**Hand-over: low carrier for heavy assemblies**

The customer builds assembly lines for makers of heavy machines. The machines stand on trestles and are now moved by crane, which stops work in the neighbouring bays. They want a driverless carrier (a lifting latent AGV) that drives under a load, lifts it, carries it and sets it down again. They expect to take 40 a year, at a middle price.

**The load**
- 3 t, with its centre up to 150 mm off the carrier's middle across and 250 mm along.
- Its underside is 520 mm above the floor. It must come at least 30 mm clear of the trestles.
- The trestle legs leave 1.8 m between them. The parking places are 3.0 m long.

**The hall**
- Dry and indoors, with old concrete slabs. One wheel may stand 12 mm out of the plane of the other three. There are ramps of 3%.
- Bays are tight. It has to travel sideways as well as ahead, and turn on the spot within 3.3 m.
- 25 m/min loaded is fast enough. It should drive for four hours between charges.
- People walk everywhere, so ISO 3691-4 applies.

**Service**
- If the power fails, the load must stay up. Two people must then be able to set it down and tow the carrier away.
- Fitters want to drive it by hand while they set up a line.
- The service crane lifts 2 t, and the carrier must hang from it.

**Our side**
- We are a steel fabricator with a small machine shop. The largest milling or grinding machine takes a piece 1.5 m long, so nothing the size of the vehicle can be machined after welding.
- At 40 a year, moulds and press tools won't pay.

# The design

## What the wheels and the lift must carry

I allow 1700 kg for the vehicle, so 4700 kg rolls: 46 kN, or 11.5 kN a wheel with a centred load. The pieces as drawn come to about 1850, which adds 0.4 kN a wheel to the sums below. With the load at its limit toward a fixed axle, the worst wheel carries 29.4 × (0.708 / 2 + 150 / 900) + 4.2 = 19.5 kN. If some wheels are casters, their trail can raise this to about 20 on a drive wheel and, swung inward by 60 mm, to 19.5 × 900 / 840 = 21 on a caster.

Driving needs 0.9 kN for rolling at 2%, 1.4 kN for the ramp and 1.4 kN to accelerate at 0.3 m/s². That makes 3.7 kN.

The lift raises payload and deck, 35 kN. Its worst corner has 12.5 kN.

## Three choices that set the layout

| Question | Option | At the brief's limits | Result |
|---|---|---|---|
| Moving sideways | Mecanum wheels | 19.5 kN on narrow rollers, on old slabs | out |
| | Four steered drives | two already give 5.8 kN against 3.7 | out, on cost |
| | Two steered drives on one diagonal, casters on the other | enough force, any direction | chosen |
| Uneven floor | Four fixed wheels | 12 mm can unload the diagonal that has both drives | out |
| | Springs | giving 6 mm for 3 kN, they sink 15 mm under the payload | out |
| | Front wheels on a free rocker, rear wheels on a fixed beam | three-point stance, no springs to sink | chosen |
| Lifting | Linked screw jacks | a lengthwise shaft between corner jacks crosses the steered wheels' sweep | out |
| | Central scissor | takes the bay that battery and controls need | out |
| | Four cylinders near the corners | only hoses between them | chosen |

## Fitting it under 520 mm

The height is a stack: tyre 250, cable trough, turntable 20, slewing ring 35 and carrier plate 30 end at 360 mm. A 10 mm gap and a 100 mm deck bring the top to 470. The rocker's pivot stands up between two deck ribs, so it adds nothing.

Wheels stand 900 mm apart across and 1200 along. Two 200 × 80 × 8 box beams run lengthwise, with bulkheads on both sides of each wheel bay. Battery and controls fill the middle bay.

## The rocker

It is a 30 mm plate, 250 wide at its waist, on two GE35 spherical plain bearings. A load forward at its limit puts 14.6 kN on each front wheel, so the middle sees 14.6 × 0.45 = 6.6 kN m. Bare plate would have 175 MPa before any screw holes. A 15 mm doubler brings the underside to about 90 MPa, net of holes, against a yield of 345. The pivot's threads are blind, which keeps that face whole.

The rocker tilts 0.9° before it meets its buffers, which allows a wheel 14 mm out of plane.

## Drive and steering

- **Traction:** 2.5 kW motor, 50:1 hub reducer, 360 N m rated. Two wheels give 2 × 360 / 0.125 = 5.8 kN. The hub takes 25 kN and 2 kN m; scrubbing at friction 0.5 asks 0.5 × 20 × 0.125 = 1.25 kN m.
- **Steering:** scrubbing the tyre needs about 0.5 × 20 kN × 20 mm = 200 N m. A 750 W motor through 70:1 and a 155:30 gear gives 735 N m at 50°/s. Travel is ±120°, with switches at 123° and steel stops at 127°.
- **Casters:** twin wheels, 1400 kg each, with 60 mm of trail. More trail would load the thrust bearing harder, and I estimate its static safety at only 1.45. Shocks on old slabs ask for 1.5, so it needs a larger one before release.

## Lift

Four 50 mm bores have 7854 mm² together, so 35 kN needs 45 bar. The worst corner needs 64 bar; the levelling reliefs open at 80. A gear divider shares 4.7 L/min, which gives 10 mm/s over 100 mm. All pistons end on their glands, and that levels the deck.

A check valve on each cylinder holds the load without power. Four posts take side load only. Post flanges and keepers float on the deck until they are tightened, and the rod sockets always do, so the deck needs no machining after welding.

## Pieces

| Pieces | Material | Process, and what it asks |
|---|---|---|
| Skins, chassis top, belly plate | S235, 6 and 8 mm | laser; flat, with stitch lands on the skins |
| Bulkheads | S355, 10 mm | laser; notched for the beams |
| Main beams | S355 box | sawn square |
| Deck plate, rims, ribs | S235 | laser or sawn, welded |
| Cylinder seats | S355, 20 mm | plasma; tapped after welding, from one template |
| Foot brackets | S355, 20 mm | plasma; cut square |
| Rocker, rear beam | S355, 30 mm | plasma, one drilling jig; a ground band for the ring |
| Turntable, drive leg | S355, 20 mm finished | welded, stress relieved, then milled |
| Pivot shaft, kingpins, posts, rods | C45 | turned; posts and rods chromed |
| Pinions | 16MnCr5 | hobbed, case hardened |
| Glands, pistons | cast iron | turned |
| Console, control box, cable loops | DC01 sheet | laser, folded or rolled |

Rocker and beam are 1410 mm long, which our machines take. Motors, reducers, slewing rings, bearings, tyres, caster wheels, valves, power pack, battery and controls are bought.

## Power, cables and people

A 48 V, 150 Ah battery holds 7.2 kWh. Seven cables reach each steered wheel through a loose spiral above its ring, so they bend and don't twist. Hoses run between the beams, under the cable trays.

Cut corners give four laser scanners their view. Neighbouring scanners stand at different heights, which keeps their beams apart. There are five stop buttons, a console and a gamepad. A safety edge runs round the gap under the deck.

## Building and servicing

1. Weld and paint the chassis.
2. Build rocker and beam on the bench, with drives and casters, and crane them in.
3. Fit cylinders, hydraulics, controls and battery, then the outside fittings.
4. Set the deck on its rest pads; fit keepers and posts through four hatches.

Side and rear doors reach fuses and hand pump. For the battery, the deck must come off by its own eyes.

## Check against the brief

- **3 t, off centre:** not met yet. Rocker, hubs and lift hold by calculation, but the casters need larger thrust bearings, and the drive tyre's rating at 20 to 21 kN must still be confirmed.
- **Under 520 mm, 30 mm clear:** met. The deck is at 470 lowered and 570 raised; I estimate 8 mm of settling, which leaves 42. The gamepad must be off the deck.
- **1.8 m legs, 3.0 m places:** met without bumpers, still to be checked with them: 1605 mm over the hoisting eyes and 2666 over antennas and scanner shelves.
- **Sideways, turning in 3.3 m:** met, 2.98 m over the shelves.
- **12 mm floor:** not shown yet. The rocker allows 14 mm, but 13 with a caster swung inward. That leaves 1 mm at the buffers for weld errors and tyre squash, so their gap must be enlarged or set with shims.
- **3% ramp:** met for force, 3.7 kN of 5.8, and clearance; a tall load's stance is open (see below). The anti-tip feet, 50 mm up, lose 18 at its foot and about 8 to settling. Swinging the casters may take 3.5 kN, which there uses all the rated force, so loaded changes of direction belong on the level; the customer must be asked if that will do.
- **25 m/min:** met, 47 possible.
- **Four hours:** to be tested. I expect about 0.75 kW, or 3 kWh.
- **Power failure:** holding and lowering are met, by check valves, hand pump and valve override. Towing is not met yet and must then be tested: the brakes have a release socket, and its battery pendant comes with the carrier, but two people must pull against the 50:1 reducers. Drive wheels that stopped askew must first be turned straight, through 362:1, which needs a hand drive.
- **Driving by hand:** met, by gamepad.
- **2 t crane:** the mass isn't shown to fit: about 1850 kg leaves 150 for spreader and slings. Weigh the first one with them; over 2 t, plates must be lightened. Slinging is to be tested: the deck's eyes stand right above the chassis's eyes, so the slings need a spreader.
- **ISO 3691-4:** not met yet, and the rest is still to be assessed. The scanners miss the gap under the deck and a wedge along each wall, by estimate up to 265 mm deep. Before release each wall needs a pressure-sensitive bumper that stops the drives, low enough to leave the scanners' beams, stop buttons and doors free and thin enough to pass between the trestle legs; the carrier must set off slowly enough to stop within its depth, and on the sides before the hoisting eyes touch anyone.
- **40 a year without moulds or press tools:** met.
- **Middle price:** not costed.

Two more trade-offs. With the load at its forward corner, the centre of mass is only 65 mm inside the edge of the three-point stance, and about 43 with the rear caster swung inward, so a hard sideways stop can roll the body onto its buffers. Before release, drives and spring brakes must be made to stop it more gently than that, in an emergency too, yet the brakes must still hold it on a 3% slope; the limit has to be worked out for the tallest load, also on the ramp, and the scanners' fields grow with the stopping distance. A load set down near the deck's end leans the vehicle about 4.7° onto its feet. The PLC finds the load's centre by the four pressure transducers and refuses to lift such loads, but a crane can still set one down there. With its centre at the very end, 3 t puts (29.4 × 0.65 − 16.7 × 0.6) / 0.609 = 15 kN on the feet; I allow twice that, 30 kN, on one. On the 6 mm end skin alone, a foot's block would bend the sheet with 30 × 0.038 = 1.1 kN m, which is over 600 MPa even if 300 mm of it shared the work. So a bracket, 20 mm thick and 55 high, ties each block to the end bulkhead. It brings 4.8 kN there and sees about 80 MPa; the skin keeps 25 kN, but in its own plane, at 14 MPa in shear.

The model still lacks the wall bumpers, the larger thrust bearings, the steering's hand drive, the larger or shimmed gap at the rocker's buffers, the slow setting off and the gentler stopping.

design.py (build123d, millimetres) builds the pieces and their assembly, and ends with product, the parts list, where each made piece names the folder of its shop programs. Its other words: bodies: what moves as one, the first standing still; joins: how the copies of a body hold; joints: a tree, each at 0 in the pose drawn; stops: copies that meet at the end of a range; couples: gears, screws, belts and cables; rolls: how it runs on the floor; cables: drawn only; order: each copy with the way it comes from, and how far; show: about six seconds of the product at work; along: threaded on before the wire is fixed; carries: the load of its use; yearly: how many are made in a year; spec: the ratings, loads, sizes and flows of such a product; drives: what moves each axis; tools: tool points with their payload. Part 1 of 5:

FILE: design.py
"""Heavy-duty lifting latent AGV, 3 t: a rocker in front and a fixed beam behind, each with a steered drive wheel and a caster, and a deck that four cylinders raise.
X runs across the vehicle, Y along it with the console at -Y, Z up from the floor."""
import math
from functools import cache

from build123d import *


# ---- Body
LENGTH, WIDTH, CORNER = 2500, 1480, 160
SKIRT_Z = 60  # the skirt's lower edge above the floor
CHASSIS_Z, RIM_Z, DECK_Z = 360, 370, 470
SKIN, TOP_T, DECK_T = 6, 8, 10
TOP_Z, UNDER_DECK = CHASSIS_Z - TOP_T, DECK_Z - DECK_T
INSIDE_X, INSIDE_Y = WIDTH / 2 - SKIN, LENGTH / 2 - SKIN
MITRE = 2 * SKIN * math.tan(math.radians(22.5))  # the plates meet at their inner edges, for an outside corner weld
SIDE_L, END_L, CORNER_L = LENGTH - 2 * CORNER - MITRE, WIDTH - 2 * CORNER - MITRE, CORNER * math.sqrt(2) - MITRE
STITCH_PITCH, STITCH_GAP, RIM_SEAM, SKIN_SEAM = 186, 130, 2, 1  # open seams between the stitch welds
HATCH, HATCH_R, HATCH_GAP, HATCH_X, HATCH_Y, LEDGE, HATCH_SCREW = (260, 180), 15, 1, 535, 920, 15, (115, 75)
HOIST_Y, HOIST_CHASSIS_Z, HOIST_DECK_Z, HOIST_THREAD = 580, 270, 420, 24
HOIST_BLOCK, HOIST_BLOCK_T, HOIST_EDGE = 70, 30, 30
SAFETY_EDGE, SAFETY_EDGE_INSET, TOP_LEDGE, EDGE_LEAD_Y = (14, 15), SKIN + 3, 26, -165  # width and height; it lies on the chassis top's ledge, behind the deck's rim

CONSOLE_W, CONSOLE_Z, CONSOLE_T = 556, (56, 320), 3
RECESS_W, RECESS_Z, RECESS_SLOPE = 510, (80, 298), 12
CONSOLE_SCREWS = [(x, z) for x in (-268, 268) for z in (68, 308)]
PANEL_T, PANEL_R = 2, 2  # thin sheet and its bend radius
SCREEN, SCREEN_CUTOUT, SCREEN_AT = (208, 148), (192, 132), (104, 106)
SELECTOR_AT, START_AT, RESET_AT, STOP_AT = (-163, 149), (-97, 149), (-163, 67), (-97, 67)
BUTTON_D, SELECTOR_D, BUTTON_PLAY, LEGEND_DROP = 22, 19, 0.3, 27
ANTENNA_X, ANTENNA_Z, ANTENNA_L = 345, 230, 110
STOP_Y, STOP_Z, STOP_FRAME, STOP_OPENING, STOP_DEPTH, STOP_SCREW = 765, 180, 122, 92, 40, 54
LAMP_Z, LAMP_SCREW = 322, 49
SHELF, SHELF_Z = (122, 135), (172, 88)  # the two diagonals scan at different heights
HOOD_W, HOOD_H, HOOD_BACK, HOOD_FRONT, HOOD_SCREW, HOOD_SLOT_Z = 98, 112, 40, 126, (38, 80), 24
SCANNER, SCANNER_HEAD, SCANNER_SCREWS = (62, 60, 45), 40, [(-20, 24), (20, 24)]
GROMMET_AT, GROMMET_D = (-38, 210), 22
SERVICE_Y, SERVICE_Z, SERVICE_HOLE, SERVICE_SCREW = (-30, 60, 150, -120), 305, 46, 28  # isolator, charge socket, sounder, brake release socket
DOOR, DOOR_OPENING, DOOR_Z, REAR_DOOR_Z = (532, 168), (500, 136), 183, 255  # service doors in the left and the rear skin
DOOR_SCREWS = [(x, z) for x in (-240, 0, 240) for z in (-76, 76)]
GAMEPAD_AT, GAMEPAD_TURN = (-15, -962), 9

# ---- Frame
WHEEL_X, WHEEL_Y, LIFT_X, GUIDE_OFFSET, REST_OFFSET = 450, 600, 610, -130, -240
BULKHEAD_T, GIRDER_W, BAY_L = 10, 130, 530
BULKHEAD_Y = (WHEEL_Y - (BAY_L + BULKHEAD_T) / 2, WHEEL_Y + (BAY_L + BULKHEAD_T) / 2)
END_BULKHEAD_Y = BULKHEAD_Y[1] + GIRDER_W + BULKHEAD_T
LIFT_Y = (BULKHEAD_Y[1] + END_BULKHEAD_Y) / 2  # each cylinder and its guide stand under a hatch
END_BAY_Y, MIDDLE_BAY_Y = END_BULKHEAD_Y + BULKHEAD_T / 2, BULKHEAD_Y[0] - BULKHEAD_T / 2
BEAM, BEAM_X, BEAM_L, FLOOR_Z, WELD_GAP = (80, 200, 8), 90, 2050, 100, 0.5  # box section: width, height, wall
PAD_T, PAD_X, PAD_Z = 20, 110, FLOOR_Z + BEAM[1]
SEAT_Z = PAD_Z + PAD_T
TRAY_W, TRAY_H, TRAY_Y, BRACKET_T, BRACKET_R = 214, PAD_T, (270, 1020), 3, 3
CABLE_CLAMP, CABLE_CLAMP_X, CABLE_CLAMP_Y, CLAMP_PAD = (256, 24), 119, (285, LIFT_Y), (24, 30)
PUMP_SHELF_W, PACK_Y = 700, 1122
FOOT_X, FOOT_BLOCK, FOOT_GAP, FOOT_BASE, FOOT_NECK, FOOT_L, FOOT_NUT = 530, (70, 80), 50, (60, 10), (24, 6), 100, (30, 10)  # anti-tip feet, clear of the floor; sizes across and high
FOOT_Y, FOOT_BLOCK_Z = INSIDE_Y - FOOT_BLOCK[0] / 2, 80  # close behind the end skins, so that they land before the skirt does
FOOT_BRACKET = (PAD_T, FOOT_Y - FOOT_BLOCK[0] / 2 - END_BAY_Y, 55)  # from end bulkhead to foot block, below the bulkhead's hand hole
CROSS_RIB, CROSS_RIB_Y, DECK_WEB_Y = (40, 80, 4), (795, 1045), 260  # the inner ribs pass outside the rocker and its pivot brackets
LONG_RIB, LONG_RIB_X = (60, 60, 5), (-640, -260, -100, 100, 260, 640)  # the cable loops stand between the outer two
SHORT_RIB_X = LONG_RIB_X[1:-1]
MIDDLE_RIB_L, SHORT_RIB_L = 2 * CROSS_RIB_Y[0] - CROSS_RIB[0], CROSS_RIB_Y[1] - CROSS_RIB_Y[0] - CROSS_RIB[0]
DECK_PAD_Z, DECK_PAD_X = UNDER_DECK - LONG_RIB[1], (SHORT_RIB_X[-1] + LONG_RIB[0] / 2 - LIFT_X, 80)
DECK_PAD_TOP, REST_D, REST_H = DECK_PAD_Z + PAD_T, 50, DECK_PAD_Z - SEAT_Z

# ---- Suspension. The body stands on three points: both wheels of the fixed rear beam, and the pivot of the free front rocker, so that no wheel lifts on a twisted floor
UNIT_Z, ROCKER_T, ROCKER_X, ROCKER_Y, AXLE_BEAM_Y, WAIST, WELL_D = 330, 30, 705, 170, 180, (240, 125), 510  # half sizes of rocker and beam
PLATE_TOP, GROUND_W, GROUND_DEPTH = UNIT_Z + ROCKER_T, 304, 0.5  # a band across the underside is ground flat for the slewing ring
WELL_PAD_X, END_AT, STOP_PAD_T, BUFFER = 620, (682, 155), 15, (36, 4)  # the beam's ends are screwed to their pads; the rocker's stop on buffers
BUFFER_Z = PAD_Z + STOP_PAD_T
ROCK = round(math.degrees((UNIT_Z - BUFFER_Z - BUFFER[1]) / (END_AT[0] + BUFFER[0] / 2)), 2)
PIVOT_BAR, PIVOT_SCREW_Y, PIVOT_Y, PIVOT_BOSS_R, PIVOT_FOOT_H, PIVOT_SEAT = 50, (-90, -30, 30, 90), 135, 52, 50, (50, 40, 100)
DOUBLER, DOUBLER_T, DOUBLER_R = (520, 226), 15, 40  # on the rocker's waist, with a land all round for its weld
PIVOT_Z, PIVOT_SEAT_X, BEAM_SEAT_Y = PLATE_TOP + DOUBLER_T + PIVOT_BAR / 2, BEAM_X + (BEAM[0] + PIVOT_SEAT[0]) / 2, 95
PIVOT_BORE, PIVOT_D, PIVOT_BALL, PIVOT_INNER_W, PIVOT_OUTER_W = 35, 55, 47, 25, 20  # spherical plain bearing GE35, ISO 12240-1

# ---- Drive unit
TYRE_D, TYRE_W, RIM_D, HUB_D, HUB_FLANGE_D, HUB_FACE, RIM_PCD, RIM_SINK = 250, 80, 200, 150, 188, 12, 170, 9
AXLE_Z, LEG_X, LEG_W, LEG_FOOT_Z, GUSSET_T = TYRE_D / 2, 45, 160, 50, 12
MOTOR_PILOT, MOTOR_PCD, SPINDLE_PCD, SPINDLE_SINK = 110, 145, 130, 9  # servo flange 130
MOTOR_X = LEG_X + PAD_T
RING_TOP, RING_H, RING_PCD, INNER_PCD, DOWEL, DOWEL_L = UNIT_Z + GROUND_DEPTH, 35, 270, 200, 8, 24
RING_Z = RING_TOP - RING_H
TURNTABLE_Z, ARM_W, ARM_L, CABLE_HOLE = RING_Z - PAD_T, 112, 242, 90
MODULE, RING_TEETH, PINION_TEETH, PINION_W, PINION_HUB, BACKLASH = 2, 155, 30, 26, (40, 14), 0.15
PINION_X, PINION_Z = -MODULE * (RING_TEETH + PINION_TEETH) / 2, RING_Z + 1
STEER_PILOT, STEER_PCD, STEER_SHAFT, KEY, KEY_L, KEY_SHAFT, KEY_HUB = 80, 100, 22, 6, 32, 3.5, 2.8  # key DIN 6885
HUB_RATIO, STEER_RATIO, STEER_RANGE = 50, 70, 120
STEER_STOP_D, STEER_STOP_L, STEER_STOP_R, LIMIT_R = 36, 50, 195, 227
LIMIT_TURN, STEER_STOP_TURN = STEER_RANGE + 3, STEER_RANGE + 7  # the switches trip, then the arm meets a stop
GUARD_W, GUARD_X, GUARD_FLANGE, GUARD_TONGUE, GUARD_SCREWS = 96, 75, 24, 56, [(x, y) for x in (-55, -5) for y in (-64, 64)]
SENSOR_D, SENSOR_L, SENSOR_GAP, SENSOR_NUT = 12, 70, 2, 2.5

# ---- Cable loop. Over each slewing ring the seven cables stand as a ribbon, two turns of a loose spiral, which winds onto a drum and off it as the wheel steers
DRUM_D, DRUM_ARC, DRUM_NOTCH, DRUM_FLAT, TONGUE_ARC, TONGUE_TIE, DRUM_FOOT_T, DRUM_PCD = 134, 310, 15, 4, 100, 75, 6, 114  # arcs, notch and tie in degrees
LOOP_D, LOOP_ARC, LOOP_TAIL, TAIL_TIE, LOOP_HOLE, LOOP_PCD = 294, 333, 100, 80, 140, 320  # the wall's inside
LOOP_LEG, LOOP_POST = (8, 12, 8), (8, 60, 8)  # standoffs under floor and lid: across flats, height, thread. The floor clears the heads of the ring's screws
RIBBON, TIE, LOOP_START, LOOP_SWEEP = (10, 56), (4.8, 1.4), 135, 765  # thickness and height; width and thickness; degrees
LOOP_Z, LOOP_IN, LOOP_OUT, LOOP_BEND = PLATE_TOP + LOOP_LEG[1] + PANEL_T, (DRUM_D + RIBBON[0]) / 2, (LOOP_D - RIBBON[0]) / 2, 32  # radii to the ribbon's middle

# ---- Caster
CASTER_D, CASTER_W, CASTER_HUB, CASTER_AXLE, TRAIL, SHIM, FORK_SHIM, CROWN = 200, 80, 86, 25, 60, 1, 3, 4  # the shims at the cheeks are made up to suit the welded fork
CASTER_BEARING = (62, 17)  # bearing 6305
FORK_Z, FORK_GAP, KINGPIN_PCD, KINGPIN_PILOT = 245, 2 * (CASTER_HUB + FORK_SHIM) + SHIM, 62, 40
KINGPIN_Z, COLLAR_D, COLLAR_H = FORK_Z + PAD_T, 105, 15
THRUST = (80, 115, 28)  # bearing 51216
TAPER = (40, 80, 19.75)  # bearing 30208
LIP_SEAL, LOCK_THREAD, LOCK_NUT = (COLLAR_D, 125, 12), (40, 1.5), (50, 58, 9)  # lock nut KM8: face, outside, width
HOUSING_PCD, HOUSING_BOSS, HOUSING_H = 160, 100, 42

# ---- Lift
STROKE, BORE, ROD, BARREL_D, BARREL_L, GLAND_THREAD, WELD_BEVEL = 100, 50, 35, 65, 198, (56, 1.5), (6, 4)  # bevels on barrel and base
GLAND_D, GLAND_H, GLAND_PCD, GLAND_FLAT, GLAND_PORT_Z, GLAND_SPIGOT, GLAND_TOP = 120, 30, 96, 56, 15, 36, 55
O_RING_GROOVE, BAND_GROOVE, SEAL_GROOVE, WIPER_GROOVE = (45.2, -31, -27), (38, 24, 33.7), (45, 37, 45), (43, 49, 53)  # diameter, from, to
WIPER_BORE, WIPER_H = 40, 7  # the wiper's lip stands out through its retaining bore
PISTON_L, PISTON_BAND_GROOVE, PISTON_SEAL_GROOVE, ROD_STUD, PISTON_LOCK_Z = 50, (47, 8, 17.7), (39, 25, 29.2), 34, 39
PISTON_TOP = SEAT_Z - GLAND_SPIGOT - STROKE  # all four pistons end their stroke on their glands, which levels the deck
ROD_FLATS, SPANNER_HOLE, SPANNER_HOLES = (30, 14), (6, 7), [(0, -16), (0, 16)]  # across and length; diameter and depth
BASE_SPIGOT, BASE_T, PORT_A, PORT_B = 10, 12, (16.66, 1.337), (13.16, 1.337)  # ports G3/8 and G1/4, ISO 228
BASE_Z, HOSE_X, HOSE_Z, HOSE_D, LINK_D, ELBOW_DROP = SEAT_Z - BARREL_L - BASE_T, 90, 90, 12, 10, 55
SOCKET_D, SOCKET_H, SOCKET_HOLE, SOCKET_APEX, BALL_R = 50, 14, 25, 10, 60
SOCKET_Z = DECK_PAD_Z - SOCKET_H
BALL_Z = SOCKET_Z + SOCKET_APEX
STEM_D, STEM_NECK, STEM_HEAD, STEM_HOLE = 22, 14, 8, 30  # the rod's stem stands up through the deck's pad, on which socket and keeper float 3 each way
KEEPER, KEEPER_T, KEEPER_SLOT, KEEPER_PLAY, KEEPER_SCREWS, KEEPER_HOLE, KEEPER_WASHER = (50, 90), 8, 15, 0.5, [(0, -28), (0, 28)], 14, (8.4, 23, 4)
POST_D, POST_PLAY, POST_L, POST_SEAT, POST_HOLE = 50, 0.6, 270, 6, 56  # in one short bush a post may lean 0.8 degrees: it takes side load only
POST_FLANGE_D, POST_FLANGE_T, POST_PCD, POST_FLOAT_HOLE = 104, 20, 80, 13
GUIDE_D, GUIDE_H, GUIDE_FLANGE, GUIDE_FLANGE_T, GUIDE_PCD, GUIDE_BUSH = 70, 60, 114, 15, 94, (55, 40)
POST_Z = DECK_PAD_TOP + POST_SEAT - POST_L
SWITCH_X, SWITCH_Z = GUIDE_OFFSET - 60, (POST_Z + 3, POST_Z + STROKE - 5)  # lowered, the post covers the lower switch; raised, its end has left the upper one
SWITCH_SCREWS, SWITCH_CABLE_X = [(SWITCH_X - 26, y) for y in (-14, 14)], -330
PACK_FEET, MOUNT_H, MOUNT_STUD, FEED_Z = [(x, y) for x in (-110, 110) for y in (-72, 72)], 20, 20, 280
DIVIDER, DIVIDER_SCREWS, DIVIDER_PORT_X, DIVIDER_PORT_Y = (70, 190, 70), [(x, y) for x in (-22, 22) for y in (-108, 108)], 20, (35, 70)
TRANSDUCER, TRANSDUCERS = (19, 55), [(0, y) for y in (-84, -52, 52, 84)]  # one on each of the divider's outlets

# ---- Electrics
BATTERY, BATTERY_X, BATTERY_PLAY, STRAP_X, STRAP_W, STRAP_SCREW = (400, 500, 235), 430, 0.4, 100, 40, 278
BOX, BOX_X, BOX_FLANGE, BACKPLATE, BACKPLATE_T = (500, 586, 242), -400, 20, (476, 570), 8
BOX_WINDOW, CLINCH_HOLE = (470, 124), 5.4  # the window faces the left service door
BOX_SCREWS = [(x, y) for x in (-131, 222) for y in (-272, 272)]
LID_SCREWS = [(x, y) for x in (-262, 262) for y in (-250, 0, 250)]
BACKPLATE_Z = FLOOR_Z + PANEL_T + BACKPLATE_T
LANE_Z, LANE_PITCH, LANES, ENTRY_H, INNER_ENTRY, OUTER_ENTRY = 311, 10, 20, 26, 520, 380
EAR, EAR_T, PLUG_H = 12, 3, 10
# Units on the backplate: size, places, and their plugs from the unit's middle. All fuses and the board stand in the row at the window.
GEAR = {
    "Traction drive": ((124, 176, 60), [(-62, -182), (-62, 182)], {"+": (-35, -11), "-": (-35, 11), "torque off": (-35, 45), "U": (0, -22), "V": (0, 0), "W": (0, 22), "encoder": (35, -45), "bus in": (35, 0), "bus out": (35, 45)}),
    "Steering drive": ((92, 110, 45), [(62, -205), (62, 205)], {"supply": (-28, 0), "torque off": (-28, 35), "motor": (0, 0), "encoder": (28, -35), "bus in": (28, 0), "bus out": (28, 35)}),
    "Main fuse": ((36, 100, 45), [(-200, 59)], {"in": (0, -38), "out": (0, 38)}),
    "Control fuse": ((24, 60, 30), [(-165, 59), (-138, 59)], {"in": (0, 20), "out": (0, -20)}),
    "Contactor": ((56, 48, 75), [(-93, -40), (-31, -40), (-93, 40)], {"in": (-16, 0), "out": (16, 0), "coil": (0, 14), "mirror": (0, -14)}),
    "Bus block": ((100, 90, 40), [(-188, -64)], {f"{pole}{k}": (-38 + 19 * k, y) for pole, y in (("+", -22), ("fused ", 0), ("-", 22)) for k in range(5)}),
    "Precharge resistor": ((60, 30, 18), [(-31, 40)], {"in": (-20, 0), "out": (20, 0)}),
    "Converter": ((100, 136, 40), [(-188, -203)], {"+": (-25, 45), "-": (0, 45), "out": (25, -45)}),
    "Vehicle controller": ((100, 156, 55), [(62, 0)], {"supply": (-30, -55), "bus": (-30, -20), "battery": (-30, 20), "plc": (-30, 55), "radio": (0, -55), **{f"net {k}": (30, -54 + 36 * k) for k in range(4)}}),
}
RAIL_X, RAIL_L, RAIL, RAIL_SCREWS = 175, 500, (35, 7.5, 27), (-235, 235)  # top-hat rail EN 60715
RAIL_GEAR = {
    "PLC": ((90, 130, 70), -162, {**{name: (-30, -50 + 20 * k) for k, name in enumerate(("supply", "controller", "board", "screen", "safety", "fields"))},
                                  **{f"in {k}": (0, -49 + 14 * k) for k in range(8)}, **{f"pressure {k}": (30, -45 + 30 * k) for k in range(4)}}),
    "Safety relay": ((100, 45, 100), -72, {"supply": (-38, -12), "plc": (-38, 12), "coil 0": (-15, -12), "coil 1": (-15, 12), "loop": (8, -12), "board": (8, 12), "feedback": (31, -12), "torque off": (31, 12)}),
    "Field controller": ((100, 68, 100), -12, {name: (-38 + 23 * (k // 3), 22 * (k % 3 - 1)) for k, name in enumerate(
        ("plc", "edge", "supply", "bus", "lower in", "lower out", "board", "scanners", "board in", "torque off", "torque in"))}),
    "Radio": ((90, 40, 80), 45, {"supply": (-30, -10), "controller": (-30, 10), "aerial 0": (0, -10), "aerial 1": (0, 10)}),
    "Terminal row": ((80, 108, 45), 122, {**{f"feed {k}": (-26 + 26 * (k // 5), -42 + 21 * (k % 5)) for k in range(10)}, **{f"field {k}": (26, -42 + 21 * k) for k in range(5)}}),
    "Release relay": ((110, 22, 80), 190, {name: (-45 + 15 * k, 0) for k, name in enumerate(("socket", "front in", "rear in", "loop in", "loop out", "front brake", "rear brake"))}),
    "Precharge timer": ((90, 22, 80), 215, {"coil": (-33, 0), "delayed": (-11, 0), "in": (11, 0), "out": (33, 0)}),
}
BOARD, BOARD_T, BOARD_AT, STANDOFF_H = (150, 90), 1.6, (-188, 200), 10
BOARD_HOLES = [(x, y) for x in (-70, 0, 70) for y in (-40, 40)]
CHANNEL_PITCH, CHANNELS = 14, {"front brake": -4, "rear brake": -3, "raise": -2, "lower": -1, "pump": 1, "lamps": 2, "sounder": 3}
BOARD_OUTPUTS = {name: (CHANNEL_PITCH * k, -36) for name, k in CHANNELS.items()}
BOARD_SUPPLY, BOARD_INPUTS, BOARD_CONTACTS = (-52, 36), (32, 36), {"brake contact": (-68, -17), "lift contact": (0, -17)}
JUNCTION, JUNCTION_X, JUNCTION_SCREW, JUNCTION_ROW, STOP_CABLE_X = (110, 40, 30), 470, 45, 9, 662
JUNCTION_Z, JUNCTION_INPUTS, JUNCTION_OUTPUTS = LANE_Z - JUNCTION_ROW, (-15, 15), (-30, -10, 10, 30)

# ---- Threads and fits
PITCH = {3: 0.5, 4: 0.7, 5: 0.8, 6: 1, 8: 1.25, 10: 1.5, 12: 1.75, 16: 2, 20: 2.5, 24: 3}
CLEAR = {3: 3.4, 4: 4.5, 5: 5.5, 6: 6.6, 8: 9, 10: 11, 12: 13.5, 16: 17.5, 20: 22, 24: 26}
SINK_D, HATCH_SINK = 14, 13.4  # counterbore for an M8 socket head; countersink for M6, ISO 10642
PILOT_PLAY, SLIDE_PLAY, LEAD_IN = 0.05, 0.1, 0.5
SQUEEZE = 1.2  # on the diameter: seals are drawn as they are before fitting

LOW = (Align.CENTER, Align.CENTER, Align.MIN)
CUT = Mode.SUBTRACT
MIDDLE = [(0, 0)]


def polar(r, angle):
    return r * math.cos(math.radians(angle)), r * math.sin(math.radians(angle))


def bolt_circle(d, count, start=0):
    return [polar(d / 2, start + 360 * k / count) for k in range(count)]


def four(x, y):
    return [(x, -y), (x, y), (-x, y), (-x, -y)]


def shifted(points, x, y=0):
    return [(u + x, v + y) for u, v in points]


def disc(d, z0, z1, at=MIDDLE, mode=Mode.ADD):
    """Upright cylinders in the part that is being built."""
    with Locations(*[(x, y, z0) for x, y in at]):
        Cylinder(d / 2, z1 - z0, align=LOW, mode=mode)


def block(w, l, z0, z1, at=MIDDLE, mode=Mode.ADD):
    with Locations(*[(x, y, z0) for x, y in at]):
        Box(w, l, z1 - z0, align=LOW, mode=mode)


def lead_in(d, z, at=MIDDLE, up=True):
    """Chamfers the mouths of bores in a face at z that looks up or down."""
    with Locations(*[Pos(x, y, z) * Rot(180 * up, 0, 0) for x, y in at]):
        Cone(d / 2 + LEAD_IN, d / 2, LEAD_IN, align=LOW, mode=CUT)


def holes(d, at):
    """Round holes in the sketch that is being built."""
    with Locations(*at):
        Circle(d / 2, mode=CUT)


def span(x0, x1, y0, y1, r=0, mode=Mode.ADD):
    """A rectangle by its edges, in the sketch that is being built."""
    with Locations(((x0 + x1) / 2, (y0 + y1) / 2)):
        if r:
            RectangleRounded(abs(x1 - x0), abs(y1 - y0), r, mode=mode)
        else:
            Rectangle(abs(x1 - x0), abs(y1 - y0), mode=mode)


def groove(size, inside=False):
    """An outside or inside groove (diameter, from, to) round Z."""
    d, z0, z1 = size
    if inside:
        disc(d, z0, z1, mode=CUT)
    else:
        add(make_ring(d, d + 40, z1 - z0).moved(Pos(0, 0, z0)), mode=CUT)


def half_section(corners):
    """(radius, z) points of a turned outline whose corners are (diameter, z) or (diameter, z, chamfer)."""
    points, out = [Vector(c[0] / 2, c[1]) for c in corners], []
    for k, corner in enumerate(corners):
        near = (points[k - 1], points[(k + 1) % len(points)])
        out += [points[k] + (p - points[k]).normalized() * corner[2] for p in near] if len(corner) > 2 else [points[k]]
    return [(p.X, p.Y) for p in out]


def turned(corners, mode=Mode.ADD):
    with BuildSketch(Plane.XZ) as section:
        Polygon(*half_section(corners), align=None)
    revolve(section.sketch, Axis.Z, mode=mode)


def bent_section(plane, line, t, r):
    """The section of a sheet of thickness t whose middle follows line, with inner bend radius r."""
    points = [Vector(*p) for p in line]
    ways = [(b - a).normalized() for a, b in zip(points, points[1:])]
    normals = [Vector(-w.Y, w.X) for w in ways]
    shifts = [(a + b) * (t / 2 / (1 + a.dot(b))) for a, b in zip([normals[0], *normals], [*normals, normals[-1]])]
    left, right = [p + s for p, s in zip(points, shifts)], [p - s for p, s in zip(points, shifts)]
    with BuildSketch(plane) as section:
        Polygon(*[(p.X, p.Y) for p in right + left[::-1]], align=None)
        for k in range(1, len(points) - 1):
            inner, outer = (left[k], right[k]) if ways[k - 1].cross(ways[k]).Z > 0 else (right[k], left[k])
            fillet(section.vertices().sort_by_distance(inner)[0], r)
            fillet(section.vertices().sort_by_distance(outer)[0], r + t)
    return section.sketch


@cache
def gear_outline(teeth):
    """Involute spur teeth, 20 degrees, the first one on +X."""
    pitch, pressure = MODULE * teeth / 2, math.radians(20)
    base, root, tip = pitch * math.cos(pressure), pitch - 1.25 * MODULE, pitch + MODULE
    involute = lambda a: math.tan(a) - a
    half = lambda r: math.degrees((math.pi * MODULE - BACKLASH) / (4 * pitch) + involute(pressure) - involute(math.acos(min(base / r, 1))))
    start, step, edges = max(base, root), 360 / teeth, []
    for k in range(teeth):
        rising, falling = ([polar(r, k * step + side * half(r)) for r in (start, (start + tip) / 2, tip)] for side in (-1, 1))
        feet = [polar(root, angle) for angle in (k * step - half(start), k * step + half(start), (k + 1) * step - half(start))]
        edges += [Edge.make_three_point_arc(*rising), Edge.make_line(rising[2], falling[2]), Edge.make_three_point_arc(*falling), Edge.make_line(*feet[1:])]
        if start > root:
            edges += [Edge.make_line(feet[0], rising[0]), Edge.make_line(falling[0], feet[1])]
    return Face(Wire(edges))


@cache
def make_ring(bore, outside, height):
    """A plain ring standing on z = 0: washers, shims, bands and sealed bearings."""
    with BuildPart() as ring:
        disc(outside, 0, height)
        disc(bore, 0, height, mode=CUT)
    return ring.part


# ================= Skins and rims: x along the wall, y up from the floor, z outward from its face

def wall_plate(length, z0, z1, seam):
    """A wall's outline, with the open seams between its stitch welds along the top edge."""
    span(-length / 2, length / 2, z0, z1)
    with Locations((0, z1)):
        with GridLocations(STITCH_PITCH, 0, int(length // STITCH_PITCH), 1):
            Rectangle(STITCH_GAP, 2 * seam, mode=CUT)


STOP_SCREWS = four(STOP_SCREW, STOP_SCREW)
SIDE_SCREWS = [p for y in (-STOP_Y, STOP_Y) for p in shifted(STOP_SCREWS, y, STOP_Z)]
SERVICE_AT = [(-y, SERVICE_Z) for y in SERVICE_Y]
SERVICE_SCREWS = [(SERVICE_SCREW, SERVICE_SCREW), (-SERVICE_SCREW, -SERVICE_SCREW)]
REAR_SCREWS = shifted(DOOR_SCREWS, 0, REAR_DOOR_Z)
LEFT_SCREWS = [p for at in SERVICE_AT for p in shifted(SERVICE_SCREWS, *at)] + shifted(DOOR_SCREWS, 0, DOOR_Z)
LAMP_SCREWS = [(-LAMP_SCREW, LAMP_Z), (LAMP_SCREW, LAMP_Z)]
ANTENNAS = [(-ANTENNA_X, ANTENNA_Z), (ANTENNA_X, ANTENNA_Z)]


def make_right_skin():
    with BuildPart() as skin:
        with BuildSketch():
            wall_plate(SIDE_L, SKIRT_Z, TOP_Z, SKIN_SEAM)
            with Locations((-STOP_Y, STOP_Z), (STOP_Y, STOP_Z)):
                RectangleRounded(STOP_OPENING + 10, STOP_OPENING + 10, 8, mode=CUT)
            holes(4, SIDE_SCREWS)
            holes(CLEAR[HOIST_THREAD], [(-HOIST_Y, HOIST_CHASSIS_Z), (HOIST_Y, HOIST_CHASSIS_Z)])
        extrude(amount=-SKIN)
    return skin.part


def doorway(z):
    with BuildSketch() as opening:
        with Locations((0, z)):
            RectangleRounded(*DOOR_OPENING, 15)
    extrude(opening.sketch, amount=-SKIN, mode=CUT)


def make_service_door():
    with BuildPart() as door:
        with BuildSketch():
            RectangleRounded(*DOOR, 6)
            holes(CLEAR[5], DOOR_SCREWS)
        extrude(amount=CONSOLE_T)
    return door.part


def make_left_skin():  # openings for door, isolator, sockets and sounder
    with BuildPart() as skin:
        add(make_right_skin())
        doorway(DOOR_Z)
        disc(SERVICE_HOLE, -SKIN, 0, SERVICE_AT, CUT)
        disc(5, -SKIN, 0, LEFT_SCREWS, CUT)
    return skin.part


def make_rear_skin():
    with BuildPart() as skin:
        with BuildSketch():
            wall_plate(END_L, SKIRT_Z, TOP_Z, SKIN_SEAM)
            holes(5, REAR_SCREWS)
        extrude(amount=-SKIN)
        doorway(REAR_DOOR_Z)
    return skin.part


def make_front_skin():
    with BuildPart() as skin:
        with BuildSketch():
            wall_plate(END_L, SKIRT_Z, TOP_Z, SKIN_SEAM)
            span(-RECESS_W / 2 - 5, RECESS_W / 2 + 5, RECESS_Z[0] - 7, RECESS_Z[1] + 6, 3, CUT)
            holes(5, CONSOLE_SCREWS)
            holes(12.5, ANTENNAS)
        extrude(amount=-SKIN)
    return skin.part


def make_corner_skin():
    with BuildPart() as skin:
        with BuildSketch():
            wall_plate(CORNER_L, SKIRT_Z, TOP_Z, SKIN_SEAM)
            holes(4, LAMP_SCREWS)
            holes(12, [(0, LAMP_Z)])
            holes(GROMMET_D, [GROMMET_AT])
        extrude(amount=-SKIN)
    return skin.part


def rim_strip(length, hoists=()):
    with BuildPart() as rim:
        with BuildSketch():
            wall_plate(length, RIM_Z, UNDER_DECK, RIM_SEAM)
            for y in hoists:
                holes(CLEAR[HOIST_THREAD], [(y, HOIST_DECK_Z)])
        extrude(amount=-SKIN)
    return rim.part


def make_side_rim():
    return rim_strip(SIDE_L, (-HOIST_Y, HOIST_Y))


def make_end_rim():
    return rim_strip(END_L)


def make_corner_rim():
    return rim_strip(CORNER_L)


def make_hoist_block():
    with BuildPart() as boss:
        with BuildSketch():
            span(-HOIST_BLOCK / 2, HOIST_BLOCK / 2, HOIST_EDGE - HOIST_BLOCK, HOIST_EDGE)
            holes(HOIST_THREAD, MIDDLE)
        extrude(amount=-HOIST_BLOCK_T)
    return boss.part



def plan_outline():
    with BuildSketch() as plan:
        Rectangle(WIDTH, LENGTH)
        chamfer(plan.vertices(), CORNER)
    return plan.sketch


def make_chassis_top():
    x, y = WIDTH / 2 - TOP_LEDGE, LENGTH / 2 - TOP_LEDGE
    with BuildPart() as top:
        with BuildSketch():
            add(plan_outline())
            span(-700, 700, -MIDDLE_BAY_Y + 20, MIDDLE_BAY_Y - 20, 10, CUT)  # battery and electrical box
            for s in (-1, 1):
                span(-x, x, s * (WHEEL_Y - BAY_L / 2 + 5), s * (WHEEL_Y + BAY_L / 2 - 15), 20, CUT)  # rocker and beam
                span(-560, 560, s * (END_BAY_Y + 10), s * y, 20, CUT)  # end bays
                span(-150, 150, s * (LIFT_Y - 30), s * (LIFT_Y + 30), 20, CUT)  # outer cable clamps
            for sx, sy in four(1, 1):
                span(sx * (LIFT_X + REST_OFFSET - 40), sx * x, sy * (LIFT_Y - GIRDER_W / 2 + 2), sy * (LIFT_Y + GIRDER_W / 2 - 2), 20, CUT)  # cylinders, guides and rest pads
        extrude(amount=TOP_T)
    return top.part


def make_safety_edge():
    """A hand or foot in the gap under the deck lies on it, and the falling rim presses it there."""
    w, h = SAFETY_EDGE
    with BuildPart() as edge:
        with BuildSketch():
            offset(plan_outline(), -SAFETY_EDGE_INSET, kind=Kind.INTERSECTION)
            offset(plan_outline(), -SAFETY_EDGE_INSET - w, kind=Kind.INTERSECTION, mode=CUT)
        extrude(amount=h)
        fillet(edge.edges().group_by(Axis.Z)[-1], 5)
    return edge.part


BULKHEAD_SPAN = 2 * INSIDE_X
JUNCTION_SCREWS = [(s * JUNCTION_X + u, JUNCTION_Z) for s in (-1, 1) for u in (-JUNCTION_SCREW, JUNCTION_SCREW)]


def make_bulkhead():
    notch = BEAM[0] / 2 + WELD_GAP
    with BuildPart() as plate:
        with BuildSketch():
            span(-INSIDE_X, INSIDE_X, SKIRT_Z, TOP_Z)
            for x in (-BEAM_X, BEAM_X):
                span(x - notch, x + notch, FLOOR_Z, TOP_Z, mode=CUT)  # the main beams drop in here
            span(-BEAM_X, BEAM_X, FLOOR_Z + 110, TOP_Z, mode=CUT)  # hoses and cable trays
            with Locations(*[(x, 190) for x in (-520, -270, 270, 520)]):
                SlotOverall(170, 100, mode=CUT)  # hand holes
            holes(GROMMET_D, [(-STOP_CABLE_X, STOP_Z), (STOP_CABLE_X, STOP_Z)])
        extrude(amount=BULKHEAD_T)
    return plate.part


def make_end_bulkhead():
    with BuildPart() as plate:
        add(make_bulkhead())
        disc(5, 0, BULKHEAD_T, JUNCTION_SCREWS, CUT)
    return plate.part


@cache
def box_section(size, length):
    """Cold-formed box section along Z, from -length / 2 to length / 2."""
    w, h, wall = size
    with BuildPart() as tube:
        with BuildSketch():
            RectangleRounded(w, h, 2 * wall)
            RectangleRounded(w - 2 * wall, h - 2 * wall, wall, mode=CUT)
        extrude(amount=length / 2, both=True)
    return tube.part


def make_main_beam():
    return box_section(BEAM, BEAM_L)


def make_beam_diaphragm():
    w, h, wall = BEAM
    with BuildPart() as plate:
        with BuildSketch():
            RectangleRounded(w - wall, h - wall, 1.5 * wall)
            holes(10, MIDDLE)  # vent
        extrude(amount=SKIN)
    return plate.part


STRAP_SCREWS = four(STRAP_X, STRAP_SCREW)
BELLY_M8 = shifted(STRAP_SCREWS, BATTERY_X) + DIVIDER_SCREWS
BELLY_M6 = shifted(BOX_SCREWS, BOX_X)


def make_belly_plate():
    with BuildPart() as plate:
        with BuildSketch():
            Rectangle(BULKHEAD_SPAN, 2 * MIDDLE_BAY_Y)
            holes(8, BELLY_M8)
            holes(6, BELLY_M6)
            holes(20, [(0, -240), (0, 240)])  # drains
        extrude(amount=TOP_T)
    return plate.part


def make_pump_shelf():
    with BuildPart() as plate:
        with BuildSketch():
            span(-PUMP_SHELF_W / 2, PUMP_SHELF_W / 2, END_BAY_Y - PACK_Y, INSIDE_Y - PACK_Y)
            holes(CLEAR[8], PACK_FEET)
        extrude(amount=TOP_T)
    return plate.part


def make_foot_block():
    across, height = FOOT_BLOCK
    with BuildPart() as boss:
        block(across, across, 0, height)
        disc(20, 0, height, mode=CUT)
    return boss.part


def make_foot_bracket():
    """It ties the foot's block to the end bulkhead, so that the block can't bend the end skin."""
    with BuildPart() as plate:
        block(*FOOT_BRACKET[:2], 0, FOOT_BRACKET[2])
    return plate.part


FOOT_STUD_Z = FOOT_BASE[1] + FOOT_NECK[1]


def make_foot():
    """It catches the vehicle if a load is set down too far from the middle."""
    d, height = FOOT_BASE
    with BuildPart() as foot:
        turned([(0, 0), (d, 0, 4), (d, height, 1), (20, height), (20, FOOT_L, 1.5), (0, FOOT_L)])
        hexagon(FOOT_NECK[0], height, FOOT_STUD_Z)
    return foot.part


PAD_POINTS = [(END_AT[0] - WHEEL_X, side * END_AT[1]) for side in (-1, 1)]


def well_pad():
    """Round the wheel's swivel axis, with +x toward the side skin."""
    with BuildSketch() as plan:
        span(WELL_PAD_X - WHEEL_X, INSIDE_X - WHEEL_X, -BAY_L / 2, BAY_L / 2)
        holes(WELL_D, MIDDLE)
    return plan.sketch


def make_stop_pad():
    with BuildPart() as pad:
        extrude(well_pad(), amount=STOP_PAD_T)
    return pad.part


def make_buffer():
    with BuildPart() as buffer:
        disc(BUFFER[0], 0, BUFFER[1])
    return buffer.part


def make_beam_pad():
    with BuildPart() as pad:
        extrude(well_pad(), amount=UNIT_Z - PAD_Z)
        disc(16, 0, UNIT_Z - PAD_Z, PAD_POINTS, CUT)
    return pad.part


PIVOT_TAP = 36


def make_pivot_seat():
    """Four carry the rocker's bridges, and four the beam. Its top lies on z = 0."""
    with BuildPart() as seat:
        block(*PIVOT_SEAT[:2], -PIVOT_SEAT[2], 0)
        disc(16, -PIVOT_TAP, 0, mode=CUT)
    return seat.part


GLAND_SCREWS = bolt_circle(GLAND_PCD, 4, 45)
GUIDE_SCREWS, POST_SCREWS = bolt_circle(GUIDE_PCD, 4, 45), bolt_circle(POST_PCD, 4, 45)
GUIDE_AT, REST_AT, SEAT_M6 = [(GUIDE_OFFSET, 0)], [(REST_OFFSET, 0)], [*SWITCH_SCREWS, (CABLE_CLAMP_X - LIFT_X, 0)]


def make_cylinder_seat():
    """Round the cylinder's axis, with +x toward the side skin."""
    with BuildPart() as seat:
        with BuildSketch():
            span(PAD_X - LIFT_X, INSIDE_X - LIFT_X, -GIRDER_W / 2, GIRDER_W / 2)
            holes(BARREL_D + 5, MIDDLE)
            holes(POST_HOLE, GUIDE_AT)
            holes(12, GLAND_SCREWS)
            holes(10, shifted(GUIDE_SCREWS, GUIDE_OFFSET))
            holes(8, REST_AT)
            holes(6, SEAT_M6)
            holes(32, [(HOSE_X, 0)])
            holes(GROMMET_D, [(SWITCH_CABLE_X, 0)])
        extrude(amount=PAD_T)
    return seat.part


def make_cable_tray():
    x, z = (TRAY_W - BRACKET_T) / 2, BRACKET_T / 2
    with BuildPart() as tray:
        extrude(bent_section(Plane.XZ, [(-x, TRAY_H), (-x, z), (x, z), (x, TRAY_H)], BRACKET_T, BRACKET_R), amount=(TRAY_Y[1] - TRAY_Y[0]) / 2, both=True)
        with BuildSketch():
            with GridLocations(70, 120, 2, 6):
                SlotOverall(30, 8, mode=Mode.ADD)  # for cable and hose ties
        extrude(amount=BRACKET_T, mode=CUT)
    return tray.part


CABLE_CLAMP_SCREWS, FOAM_T = [(-CABLE_CLAMP_X, 0), (CABLE_CLAMP_X, 0)], (TRAY_H - BRACKET_T) / 2


def make_clamp_pad():
    with BuildPart() as pad:
        block(*CLAMP_PAD, 0, TRAY_H)
        disc(6, 0, TRAY_H, mode=CUT)
    return pad.part


def make_cable_clamp():
    with BuildPart() as bar:
        with BuildSketch():
            RectangleRounded(*CABLE_CLAMP, 4)
            holes(CLEAR[6], CABLE_CLAMP_SCREWS)
        extrude(amount=BRACKET_T)
    return bar.part


def make_foam(length):
    """One strip lies under the cables and one over them."""
    with BuildPart() as strip:
        block(length, CABLE_CLAMP[1], 0, FOAM_T)
    return strip.part


REST_PAD = [(CLEAR[8], 0), (REST_D, 0, 1), (REST_D, REST_H, 2), (SINK_D, REST_H, 0.5), (SINK_D, REST_H - 9), (CLEAR[8], REST_H - 9)]


def make_rest_pad():
    with BuildPart() as pad:
        turned(REST_PAD)
    return pad.part


# ================= Deck

HATCHES, HATCH_SCREWS = four(HATCH_X, HATCH_Y), four(*HATCH_SCREW)


def make_deck_plate():
    with BuildPart() as plate:
        with BuildSketch():
            add(plan_outline())
            with Locations(*HATCHES):
                RectangleRounded(*HATCH, HATCH_R, mode=CUT)
        extrude(amount=DECK_T)
    return plate.part


def make_hatch():
    """It lies flush, with a countersunk screw in each corner."""
    with BuildPart() as hatch:
        with BuildSketch():
            RectangleRounded(HATCH[0] - 2 * HATCH_GAP, HATCH[1] - 2 * HATCH_GAP, HATCH_R - HATCH_GAP)
        extrude(amount=DECK_T)
        with Locations(*[(x, y, DECK_T) for x, y in HATCH_SCREWS]):
            CounterSinkHole(CLEAR[6] / 2, HATCH_SINK / 2, counter_sink_angle=90)
    return hatch.part


def make_hatch_ledge():
    with BuildPart() as ledge:
        with BuildSketch():
            RectangleRounded(HATCH[0] + 2 * LEDGE - 6, HATCH[1] + 2 * LEDGE - 6, HATCH_R)
            RectangleRounded(HATCH[0] - 2 * LEDGE, HATCH[1] - 2 * LEDGE, HATCH_R + LEDGE, mode=CUT)
            holes(6, HATCH_SCREWS)
        extrude(amount=SKIN)
    return ledge.part


def make_cross_rib():
    return box_section(CROSS_RIB, BULKHEAD_SPAN)


def make_middle_rib():
    return box_section(LONG_RIB, MIDDLE_RIB_L)


def make_deck_web():
    """The middle ribs run through it unbroken. Drawn downward from the deck plate."""
    with BuildPart() as web:
        with BuildSketch():
            span(-INSIDE_X, INSIDE_X, -CROSS_RIB[1], 0)
            with Locations(*[(x, 0) for x in LONG_RIB_X]):
                Rectangle(LONG_RIB[0] + 2 * WELD_GAP, 2 * LONG_RIB[1], mode=CUT)
        extrude(amount=BULKHEAD_T)
    return web.part


def make_short_rib():
    return box_section(LONG_RIB, SHORT_RIB_L)


def make_deck_pad():
    """Round the cylinder's axis, with +x toward the side and +y toward the end; two of the four lie turned over."""
    inner = CROSS_RIB_Y[0] + CROSS_RIB[0] / 2 - LIFT_Y
    with BuildPart() as pad:
        with BuildSketch():
            span(*DECK_PAD_X, inner, inner + SHORT_RIB_L)
            holes(STEM_HOLE, MIDDLE)
            holes(8, KEEPER_SCREWS)
            holes(POST_HOLE, GUIDE_AT)
            holes(10, shifted(POST_SCREWS, GUIDE_OFFSET))
        extrude(amount=PAD_T)
    return pad.part


# ================= Console and stop boxes, in their wall's coordinates

PANEL_FOOT = RECESS_Z[0] - PANEL_T
PANEL = Pos(0, PANEL_FOOT, 0) * Rot(-RECESS_SLOPE, 0, 0)  # the sloping face
SECTION_PLANE = Plane((0, 0, 0), x_dir=(0, 1, 0), z_dir=(1, 0, 0))  # a section across x, drawn as (y, z)


def recess_depth(height):
    """How far the middle of the sloping sheet lies behind the frame."""
    return (height - PANEL_FOOT) * math.tan(math.radians(RECESS_SLOPE)) + PANEL_T / 2 / math.cos(math.radians(RECESS_SLOPE))


def make_console_frame():
    with BuildPart() as frame:
        with BuildSketch():
            span(-CONSOLE_W / 2, CONSOLE_W / 2, *CONSOLE_Z, 6)
            span(-RECESS_W / 2, RECESS_W / 2, *RECESS_Z, mode=CUT)
            holes(CLEAR[5], CONSOLE_SCREWS)
        extrude(amount=CONSOLE_T)
    return frame.part


def make_console_panel():
    foot, roof = PANEL_FOOT - PANEL_T / 2 * math.sin(math.radians(RECESS_SLOPE)), RECESS_Z[1] + PANEL_T / 2
    with BuildPart() as panel:
        extrude(bent_section(SECTION_PLANE, [(foot, -recess_depth(foot)), (roof, -recess_depth(roof)), (roof, 0)], PANEL_T, PANEL_R), amount=RECESS_W / 2, both=True)
        with BuildSketch(Plane(PANEL)):
            with Locations(SCREEN_AT):
                Rectangle(*SCREEN_CUTOUT)
            with Locations(START_AT, RESET_AT, STOP_AT):
                Circle((BUTTON_D + BUTTON_PLAY) / 2)  # IEC 60947-5-1 panel hole
            with Locations(SELECTOR_AT):
                Circle((SELECTOR_D + BUTTON_PLAY) / 2)
        extrude(amount=-PANEL_T, mode=CUT)
    return panel.part


def make_console_cheek():
    """Drawn as (height, depth)."""
    foot, roof = PANEL_FOOT - 1, RECESS_Z[1] + PANEL_T
    with BuildPart() as cheek:
        with BuildSketch():
            Polygon((foot, 0), (foot, -recess_depth(foot) - PANEL_T), (roof, -recess_depth(roof) - PANEL_T), (roof, 0), align=None)
        extrude(amount=PANEL_T)
    return cheek.part


def make_stop_frame():
    with BuildPart() as frame:
        with BuildSketch():
            RectangleRounded(STOP_FRAME, STOP_FRAME, 3)
            Rectangle(STOP_OPENING, STOP_OPENING, mode=CUT)
            holes(CLEAR[4], STOP_SCREWS)
        extrude(amount=PANEL_T)
    return frame.part


def make_stop_tray():
    x, z = (STOP_OPENING + PANEL_T) / 2, -STOP_DEPTH - PANEL_T / 2
    wall_foot = -STOP_DEPTH + PANEL_R + PANEL_T
    with BuildPart() as tray:
        for plane in (Plane.XZ, Plane.YZ):
            extrude(bent_section(plane, [(-x, 0), (-x, z), (x, z), (x, 0)], PANEL_T, PANEL_R), amount=STOP_OPENING / 2 - PANEL_R - PANEL_T, both=True)
        with PolarLocations(x, 4):
            block(PANEL_T, STOP_OPENING - 0.6, wall_foot, 0)  # above the reliefs the walls close the corners
        disc(BUTTON_D + BUTTON_PLAY, z - PANEL_T, z + PANEL_T, mode=CUT)
    return tray.part


# ================= Scanner mounts: z up from the shelf's top, -y outward from the corner skin

HOOD_SCREWS = [(-HOOD_SCREW[0], -HOOD_SCREW[1]), (HOOD_SCREW[0], -HOOD_SCREW[1])]


def make_scanner_shelf():
    with BuildPart() as shelf:
        with BuildSketch() as plan:
            span(-SHELF[0] / 2, SHELF[0] / 2, -SHELF[1], 0)
            fillet(plan.vertices().group_by(Axis.Y)[0], 6)
            holes(CLEAR[5], HOOD_SCREWS)
        extrude(amount=-SKIN)
    return shelf.part

def make_scanner_hood():
    back, low, high = -HOOD_BACK - BRACKET_T / 2, BRACKET_T / 2, HOOD_H - BRACKET_T / 2
    with BuildPart() as hood:
        extrude(bent_section(SECTION_PLANE, [(-HOOD_FRONT, low), (back, low), (back, high), (-HOOD_FRONT, high)], BRACKET_T, BRACKET_R), amount=HOOD_W / 2, both=True)
        fillet(hood.edges().filter_by(Axis.Z).group_by(Axis.Y)[0], 8)
        with BuildSketch():
            with Locations(*shifted(HOOD_SCREWS, 0, 5)):
                SlotOverall(26, CLEAR[5], rotation=90)
            with Locations(*shifted(HOOD_SCREWS, 0, -20)):
                Circle(CLEAR[6] / 2)
        extrude(amount=BRACKET_T, mode=CUT)
        with BuildSketch(Plane.XZ.offset(HOOD_BACK)):
            with Locations(*[(x, HOOD_SLOT_Z) for x, _ in HOOD_SCREWS]):
                SlotOverall(18, CLEAR[6], rotation=90)
            with Locations(*SCANNER_SCREWS):
                Circle(CLEAR[4] / 2)
        extrude(amount=BRACKET_T, mode=CUT)
    return hood.part


# ================= Drive unit (on the axle, z runs toward the motor from the middle of the tyre)

RING_SCREWS, RING_DOWELS = bolt_circle(RING_PCD, 8, 22.5), bolt_circle(RING_PCD, 2, 90)
CLOCKING_HOLE = DOWEL + 0.8  # the outer ring's first dowel locates it in a reamed hole; the second clocks it in this wider one
INNER_SCREWS, INNER_DOWELS = bolt_circle(INNER_PCD, 8, 22.5), bolt_circle(INNER_PCD, 2, 90)
STEER_SCREWS, DRUM_SCREWS, LOOP_SCREWS = bolt_circle(STEER_PCD, 4, 45), bolt_circle(DRUM_PCD, 3), bolt_circle(LOOP_PCD, 4, 45)
MOTOR_SCREWS, SPINDLE_SCREWS, RIM_SCREWS = bolt_circle(MOTOR_PCD, 4, 45), bolt_circle(SPINDLE_PCD, 6), bolt_circle(RIM_PCD, 8)
GUSSET, GUSSET_TIP, GUSSET_X, SENSOR_HOLE = (80, 195), 20, LEG_X + PAD_T / 2, SENSOR_D + 0.3


def met_by_arm(r, turn, d=0):
    """Where the edge of the turntable's arm meets something of diameter d at radius r, after this turn either way."""
    angle = 180 - turn - math.degrees(math.asin((ARM_W + d) / 2 / r))
    return [polar(r, side * angle) for side in (1, -1)]


STEER_STOPS, LIMITS = met_by_arm(STEER_STOP_R, STEER_STOP_TURN, STEER_STOP_D), met_by_arm(LIMIT_R, LIMIT_TURN)


def make_turntable():
    """Its top, the slewing ring's seat, is milled after the leg is welded on."""
    with BuildPart() as plate:
        with BuildSketch() as plan:
            Circle(INNER_PCD / 2 + 20)
            span(-ARM_L, 0, -ARM_W / 2, ARM_W / 2)  # carries the steering gear motor and meets the stops
            span(0, GUSSET_X + GUSSET[0] + 10, -LEG_W / 2 - GUSSET_T - 8, LEG_W / 2 + GUSSET_T + 8)
            fillet(plan.vertices().group_by(Axis.X)[0] + plan.vertices().group_by(Axis.X)[-1], 15)
            holes(CABLE_HOLE, MIDDLE)
            holes(STEER_PILOT, [(PINION_X, 0)])
            holes(6, shifted(STEER_SCREWS, PINION_X))
            holes(CLEAR[10], INNER_SCREWS)
            holes(DOWEL, INNER_DOWELS)
            holes(5, GUARD_SCREWS + DRUM_SCREWS)
        extrude(amount=PAD_T)
        lead_in(STEER_PILOT, 0, [(PINION_X, 0)], up=False)
    return plate.part


def make_drive_leg():
    top = TURNTABLE_Z - AXLE_Z
    with BuildPart() as leg:
        with BuildSketch() as face:
            span(-LEG_W / 2, LEG_W / 2, LEG_FOOT_Z - AXLE_Z, top)
            fillet(face.vertices().group_by(Axis.Y)[0], 20)
            span(-40, 40, top - 40, top + 40, 10, CUT)  # the motor's cables pass here
            holes(MOTOR_PILOT, MIDDLE)
            holes(8, MOTOR_SCREWS)
            holes(CLEAR[8], SPINDLE_SCREWS)
        extrude(amount=PAD_T)
        disc(SINK_D, PAD_T - SPINDLE_SINK, PAD_T, SPINDLE_SCREWS, CUT)
        lead_in(MOTOR_PILOT, PAD_T)
    return leg.part


def make_leg_gusset():
    """It laps the leg's edge and runs down past the bore, beside the motor."""
    with BuildPart() as gusset:
        with BuildSketch():
            Polygon((0, 0), (0, -GUSSET[1]), (GUSSET_TIP, -GUSSET[1]), (GUSSET[0], -12), (GUSSET[0], 0), align=None)
        extrude(amount=GUSSET_T)
    return gusset.part


TYRE_SEAT = RIM_D + 0.2  # press-on band, 200 bore
WHEEL_RIM = [(HUB_D, -TYRE_W / 2, 1), (TYRE_SEAT, -TYRE_W / 2, 1), (TYRE_SEAT, TYRE_W / 2, 1), (HUB_FLANGE_D + 2, TYRE_W / 2, 0.5), (HUB_FLANGE_D + 2, HUB_FACE), (HUB_D, HUB_FACE, 1)]


def make_wheel_rim():
    with BuildPart() as rim:
        turned(WHEEL_RIM)
        disc(CLEAR[8], -TYRE_W / 2, HUB_FACE, RIM_SCREWS, CUT)
        disc(SINK_D, -TYRE_W / 2, RIM_SINK - TYRE_W / 2, RIM_SCREWS, CUT)
    return rim.part


PINION_TIP, PINION_L = MODULE * (PINION_TEETH + 2), PINION_HUB[1] + PINION_W
PINION_BLANK = [(STEER_SHAFT, 0, 0.5), (PINION_HUB[0], 0, 0.5), (*PINION_HUB, 1.5), (PINION_TIP, PINION_HUB[1], 0.5), (PINION_TIP, PINION_L, 0.5), (STEER_SHAFT, PINION_L, 0.5)]


def make_pinion():
    with BuildPart() as pinion:
        turned(PINION_BLANK)
        extrude(gear_outline(PINION_TEETH), amount=PINION_L, dir=(0, 0, 1), mode=Mode.INTERSECT)
        block(STEER_SHAFT / 2 + KEY_HUB, KEY, 0, PINION_L, [((STEER_SHAFT / 2 + KEY_HUB) / 2, 0)], CUT)
    return pinion.part


STEERING_STOP = [(13, 0), (STEER_STOP_D, 0, 1), (STEER_STOP_D, STEER_STOP_L, 0.5), (13, STEER_STOP_L)]


def make_steering_stop():
    with BuildPart() as stop:
        turned(STEERING_STOP)
    return stop.part


GUARD_DEPTH, GUARD_FOAM_X = 2 * FOAM_T + PANEL_T, GUARD_X - CABLE_CLAMP[1] / 2


def make_cable_guard():
    """A trough between tyre and turntable, whose underside is z = 0. Its tongue reaches through the leg."""
    y, end, high, low, front = (GUARD_W + PANEL_T) / 2, GUARD_W / 2 + GUARD_FLANGE, -PANEL_T / 2, PANEL_T / 2 - GUARD_DEPTH, LEG_X - 10
    with BuildPart() as guard:
        extrude(bent_section(Plane.YZ.offset(-GUARD_X), [(-end, high), (-y, high), (-y, low), (y, low), (y, high), (end, high)], PANEL_T, PANEL_R), amount=GUARD_X + front, dir=(1, 0, 0))
        block(GUARD_X - front, GUARD_TONGUE, -GUARD_DEPTH, PANEL_T - GUARD_DEPTH, [((GUARD_X + front) / 2, 0)])
        disc(CLEAR[5], -PANEL_T, 0, GUARD_SCREWS, CUT)
    return guard.part


def make_turntable_liner():
    """A rubber edge round the cable hole."""
    d = CABLE_HOLE
    with BuildPart() as liner:
        turned([(d - 6, -2, 1), (d + 8, -2), (d + 8, 0), (d, 0), (d, PAD_T), (d + 8, PAD_T), (d + 8, PAD_T + 2), (d - 6, PAD_T + 2, 1)])
    return liner.part


def rolled_strip(r, start, arc, z0, z1, centre=(0, 0)):
    """Thin sheet of inner radius r, anticlockwise through an arc, in the part that is being built."""
    with BuildSketch(Plane((*centre, 0), x_dir=(*polar(1, start), 0), z_dir=(*polar(1, start - 90), 0))) as section:
        span(r, r + PANEL_T, z0, z1)
    revolve(section.sketch, Axis((*centre, 0), (0, 0, 1)), arc)


TONGUE_AT, TONGUE_R, DRUM_R = (LOOP_BEND - LOOP_IN, -DRUM_FLAT), LOOP_BEND - RIBBON[0] / 2 - PANEL_T, DRUM_D / 2 - PANEL_T
TONGUE_Z = LOOP_Z - RING_Z - DRUM_FOOT_T
DRUM_H = TONGUE_Z + RIBBON[1]


def make_loop_drum():
    """At -x it curls inward in a tongue, which the ribbon is tied to and follows inside. Under the tongue a grease gun reaches the ring's nipple."""
    with BuildPart() as drum:
        rolled_strip(DRUM_R, 180 - DRUM_ARC, DRUM_ARC - DRUM_NOTCH, 0, TONGUE_Z)
        rolled_strip(DRUM_R, 180 - DRUM_ARC, DRUM_ARC, TONGUE_Z, DRUM_H)
        block(PANEL_T, DRUM_FLAT, TONGUE_Z, DRUM_H, [(-DRUM_R - PANEL_T / 2, -DRUM_FLAT / 2)])
        rolled_strip(TONGUE_R, 180, TONGUE_ARC, TONGUE_Z, DRUM_H, TONGUE_AT)
    return drum.part


def make_drum_foot():
    with BuildPart() as foot:
        with BuildSketch():
            Circle(DRUM_D / 2 + 2)
            holes(CABLE_HOLE + 9, MIDDLE)  # round the liner
            holes(CLEAR[5], DRUM_SCREWS)
        extrude(amount=DRUM_FOOT_T)
    return foot.part


def make_loop_wall():
    """It runs out along +x in a straight tail, which the ribbon is tied to."""
    with BuildPart() as strip:
        rolled_strip(LOOP_D / 2, 90, LOOP_ARC, 0, RIBBON[1])
        block(LOOP_TAIL, PANEL_T, 0, RIBBON[1], [(LOOP_TAIL / 2, (LOOP_D + PANEL_T) / 2)])
    return strip.part


def make_loop_plate():
    """One is the loop's floor, and one its lid."""
    with BuildPart() as plate:
        with BuildSketch():
            Circle(LOOP_D / 2 + 3 * PANEL_T)
            with PolarLocations(LOOP_PCD / 2 - 10, 4, 45):
                SlotOverall(40, 20)  # ears
            holes(LOOP_HOLE, MIDDLE)
            holes(CLEAR[5], LOOP_SCREWS)
        extrude(amount=PANEL_T)
    return plate.part


def make_loop_tie():
    """Drawn shut round ribbon and tongue: the ribbon runs along x and stands on z = 0, with the tongue at +y."""
    width, t = TIE
    inner, outer = -RIBBON[0] / 2, RIBBON[0] / 2 + PANEL_T + 0.2
    with BuildPart() as tie:
        with BuildSketch(Plane.YZ):
            span(inner - t, outer + t, -t, RIBBON[1] + t, t)
            span(inner, outer, 0, RIBBON[1], mode=CUT)
        extrude(amount=width / 2, both=True)
        block(8, 5, RIBBON[1] - 16, RIBBON[1] - 8, [(0, outer + t + 2)])  # ratchet head
    return tie.part


def make_tyre_band():
    return make_ring(RIM_D, RIM_D + 10, TYRE_W)


def make_tyre():
    with BuildPart() as tyre:
        disc(TYRE_D, 0, TYRE_W)
        fillet(tyre.edges().filter_by(GeomType.CIRCLE), 5)
        disc(RIM_D + 10, 0, TYRE_W, mode=CUT)
    return tyre.part


# Bought slewing ring, z from the turntable's top
RACE_D, RING_TAP = 235, 24
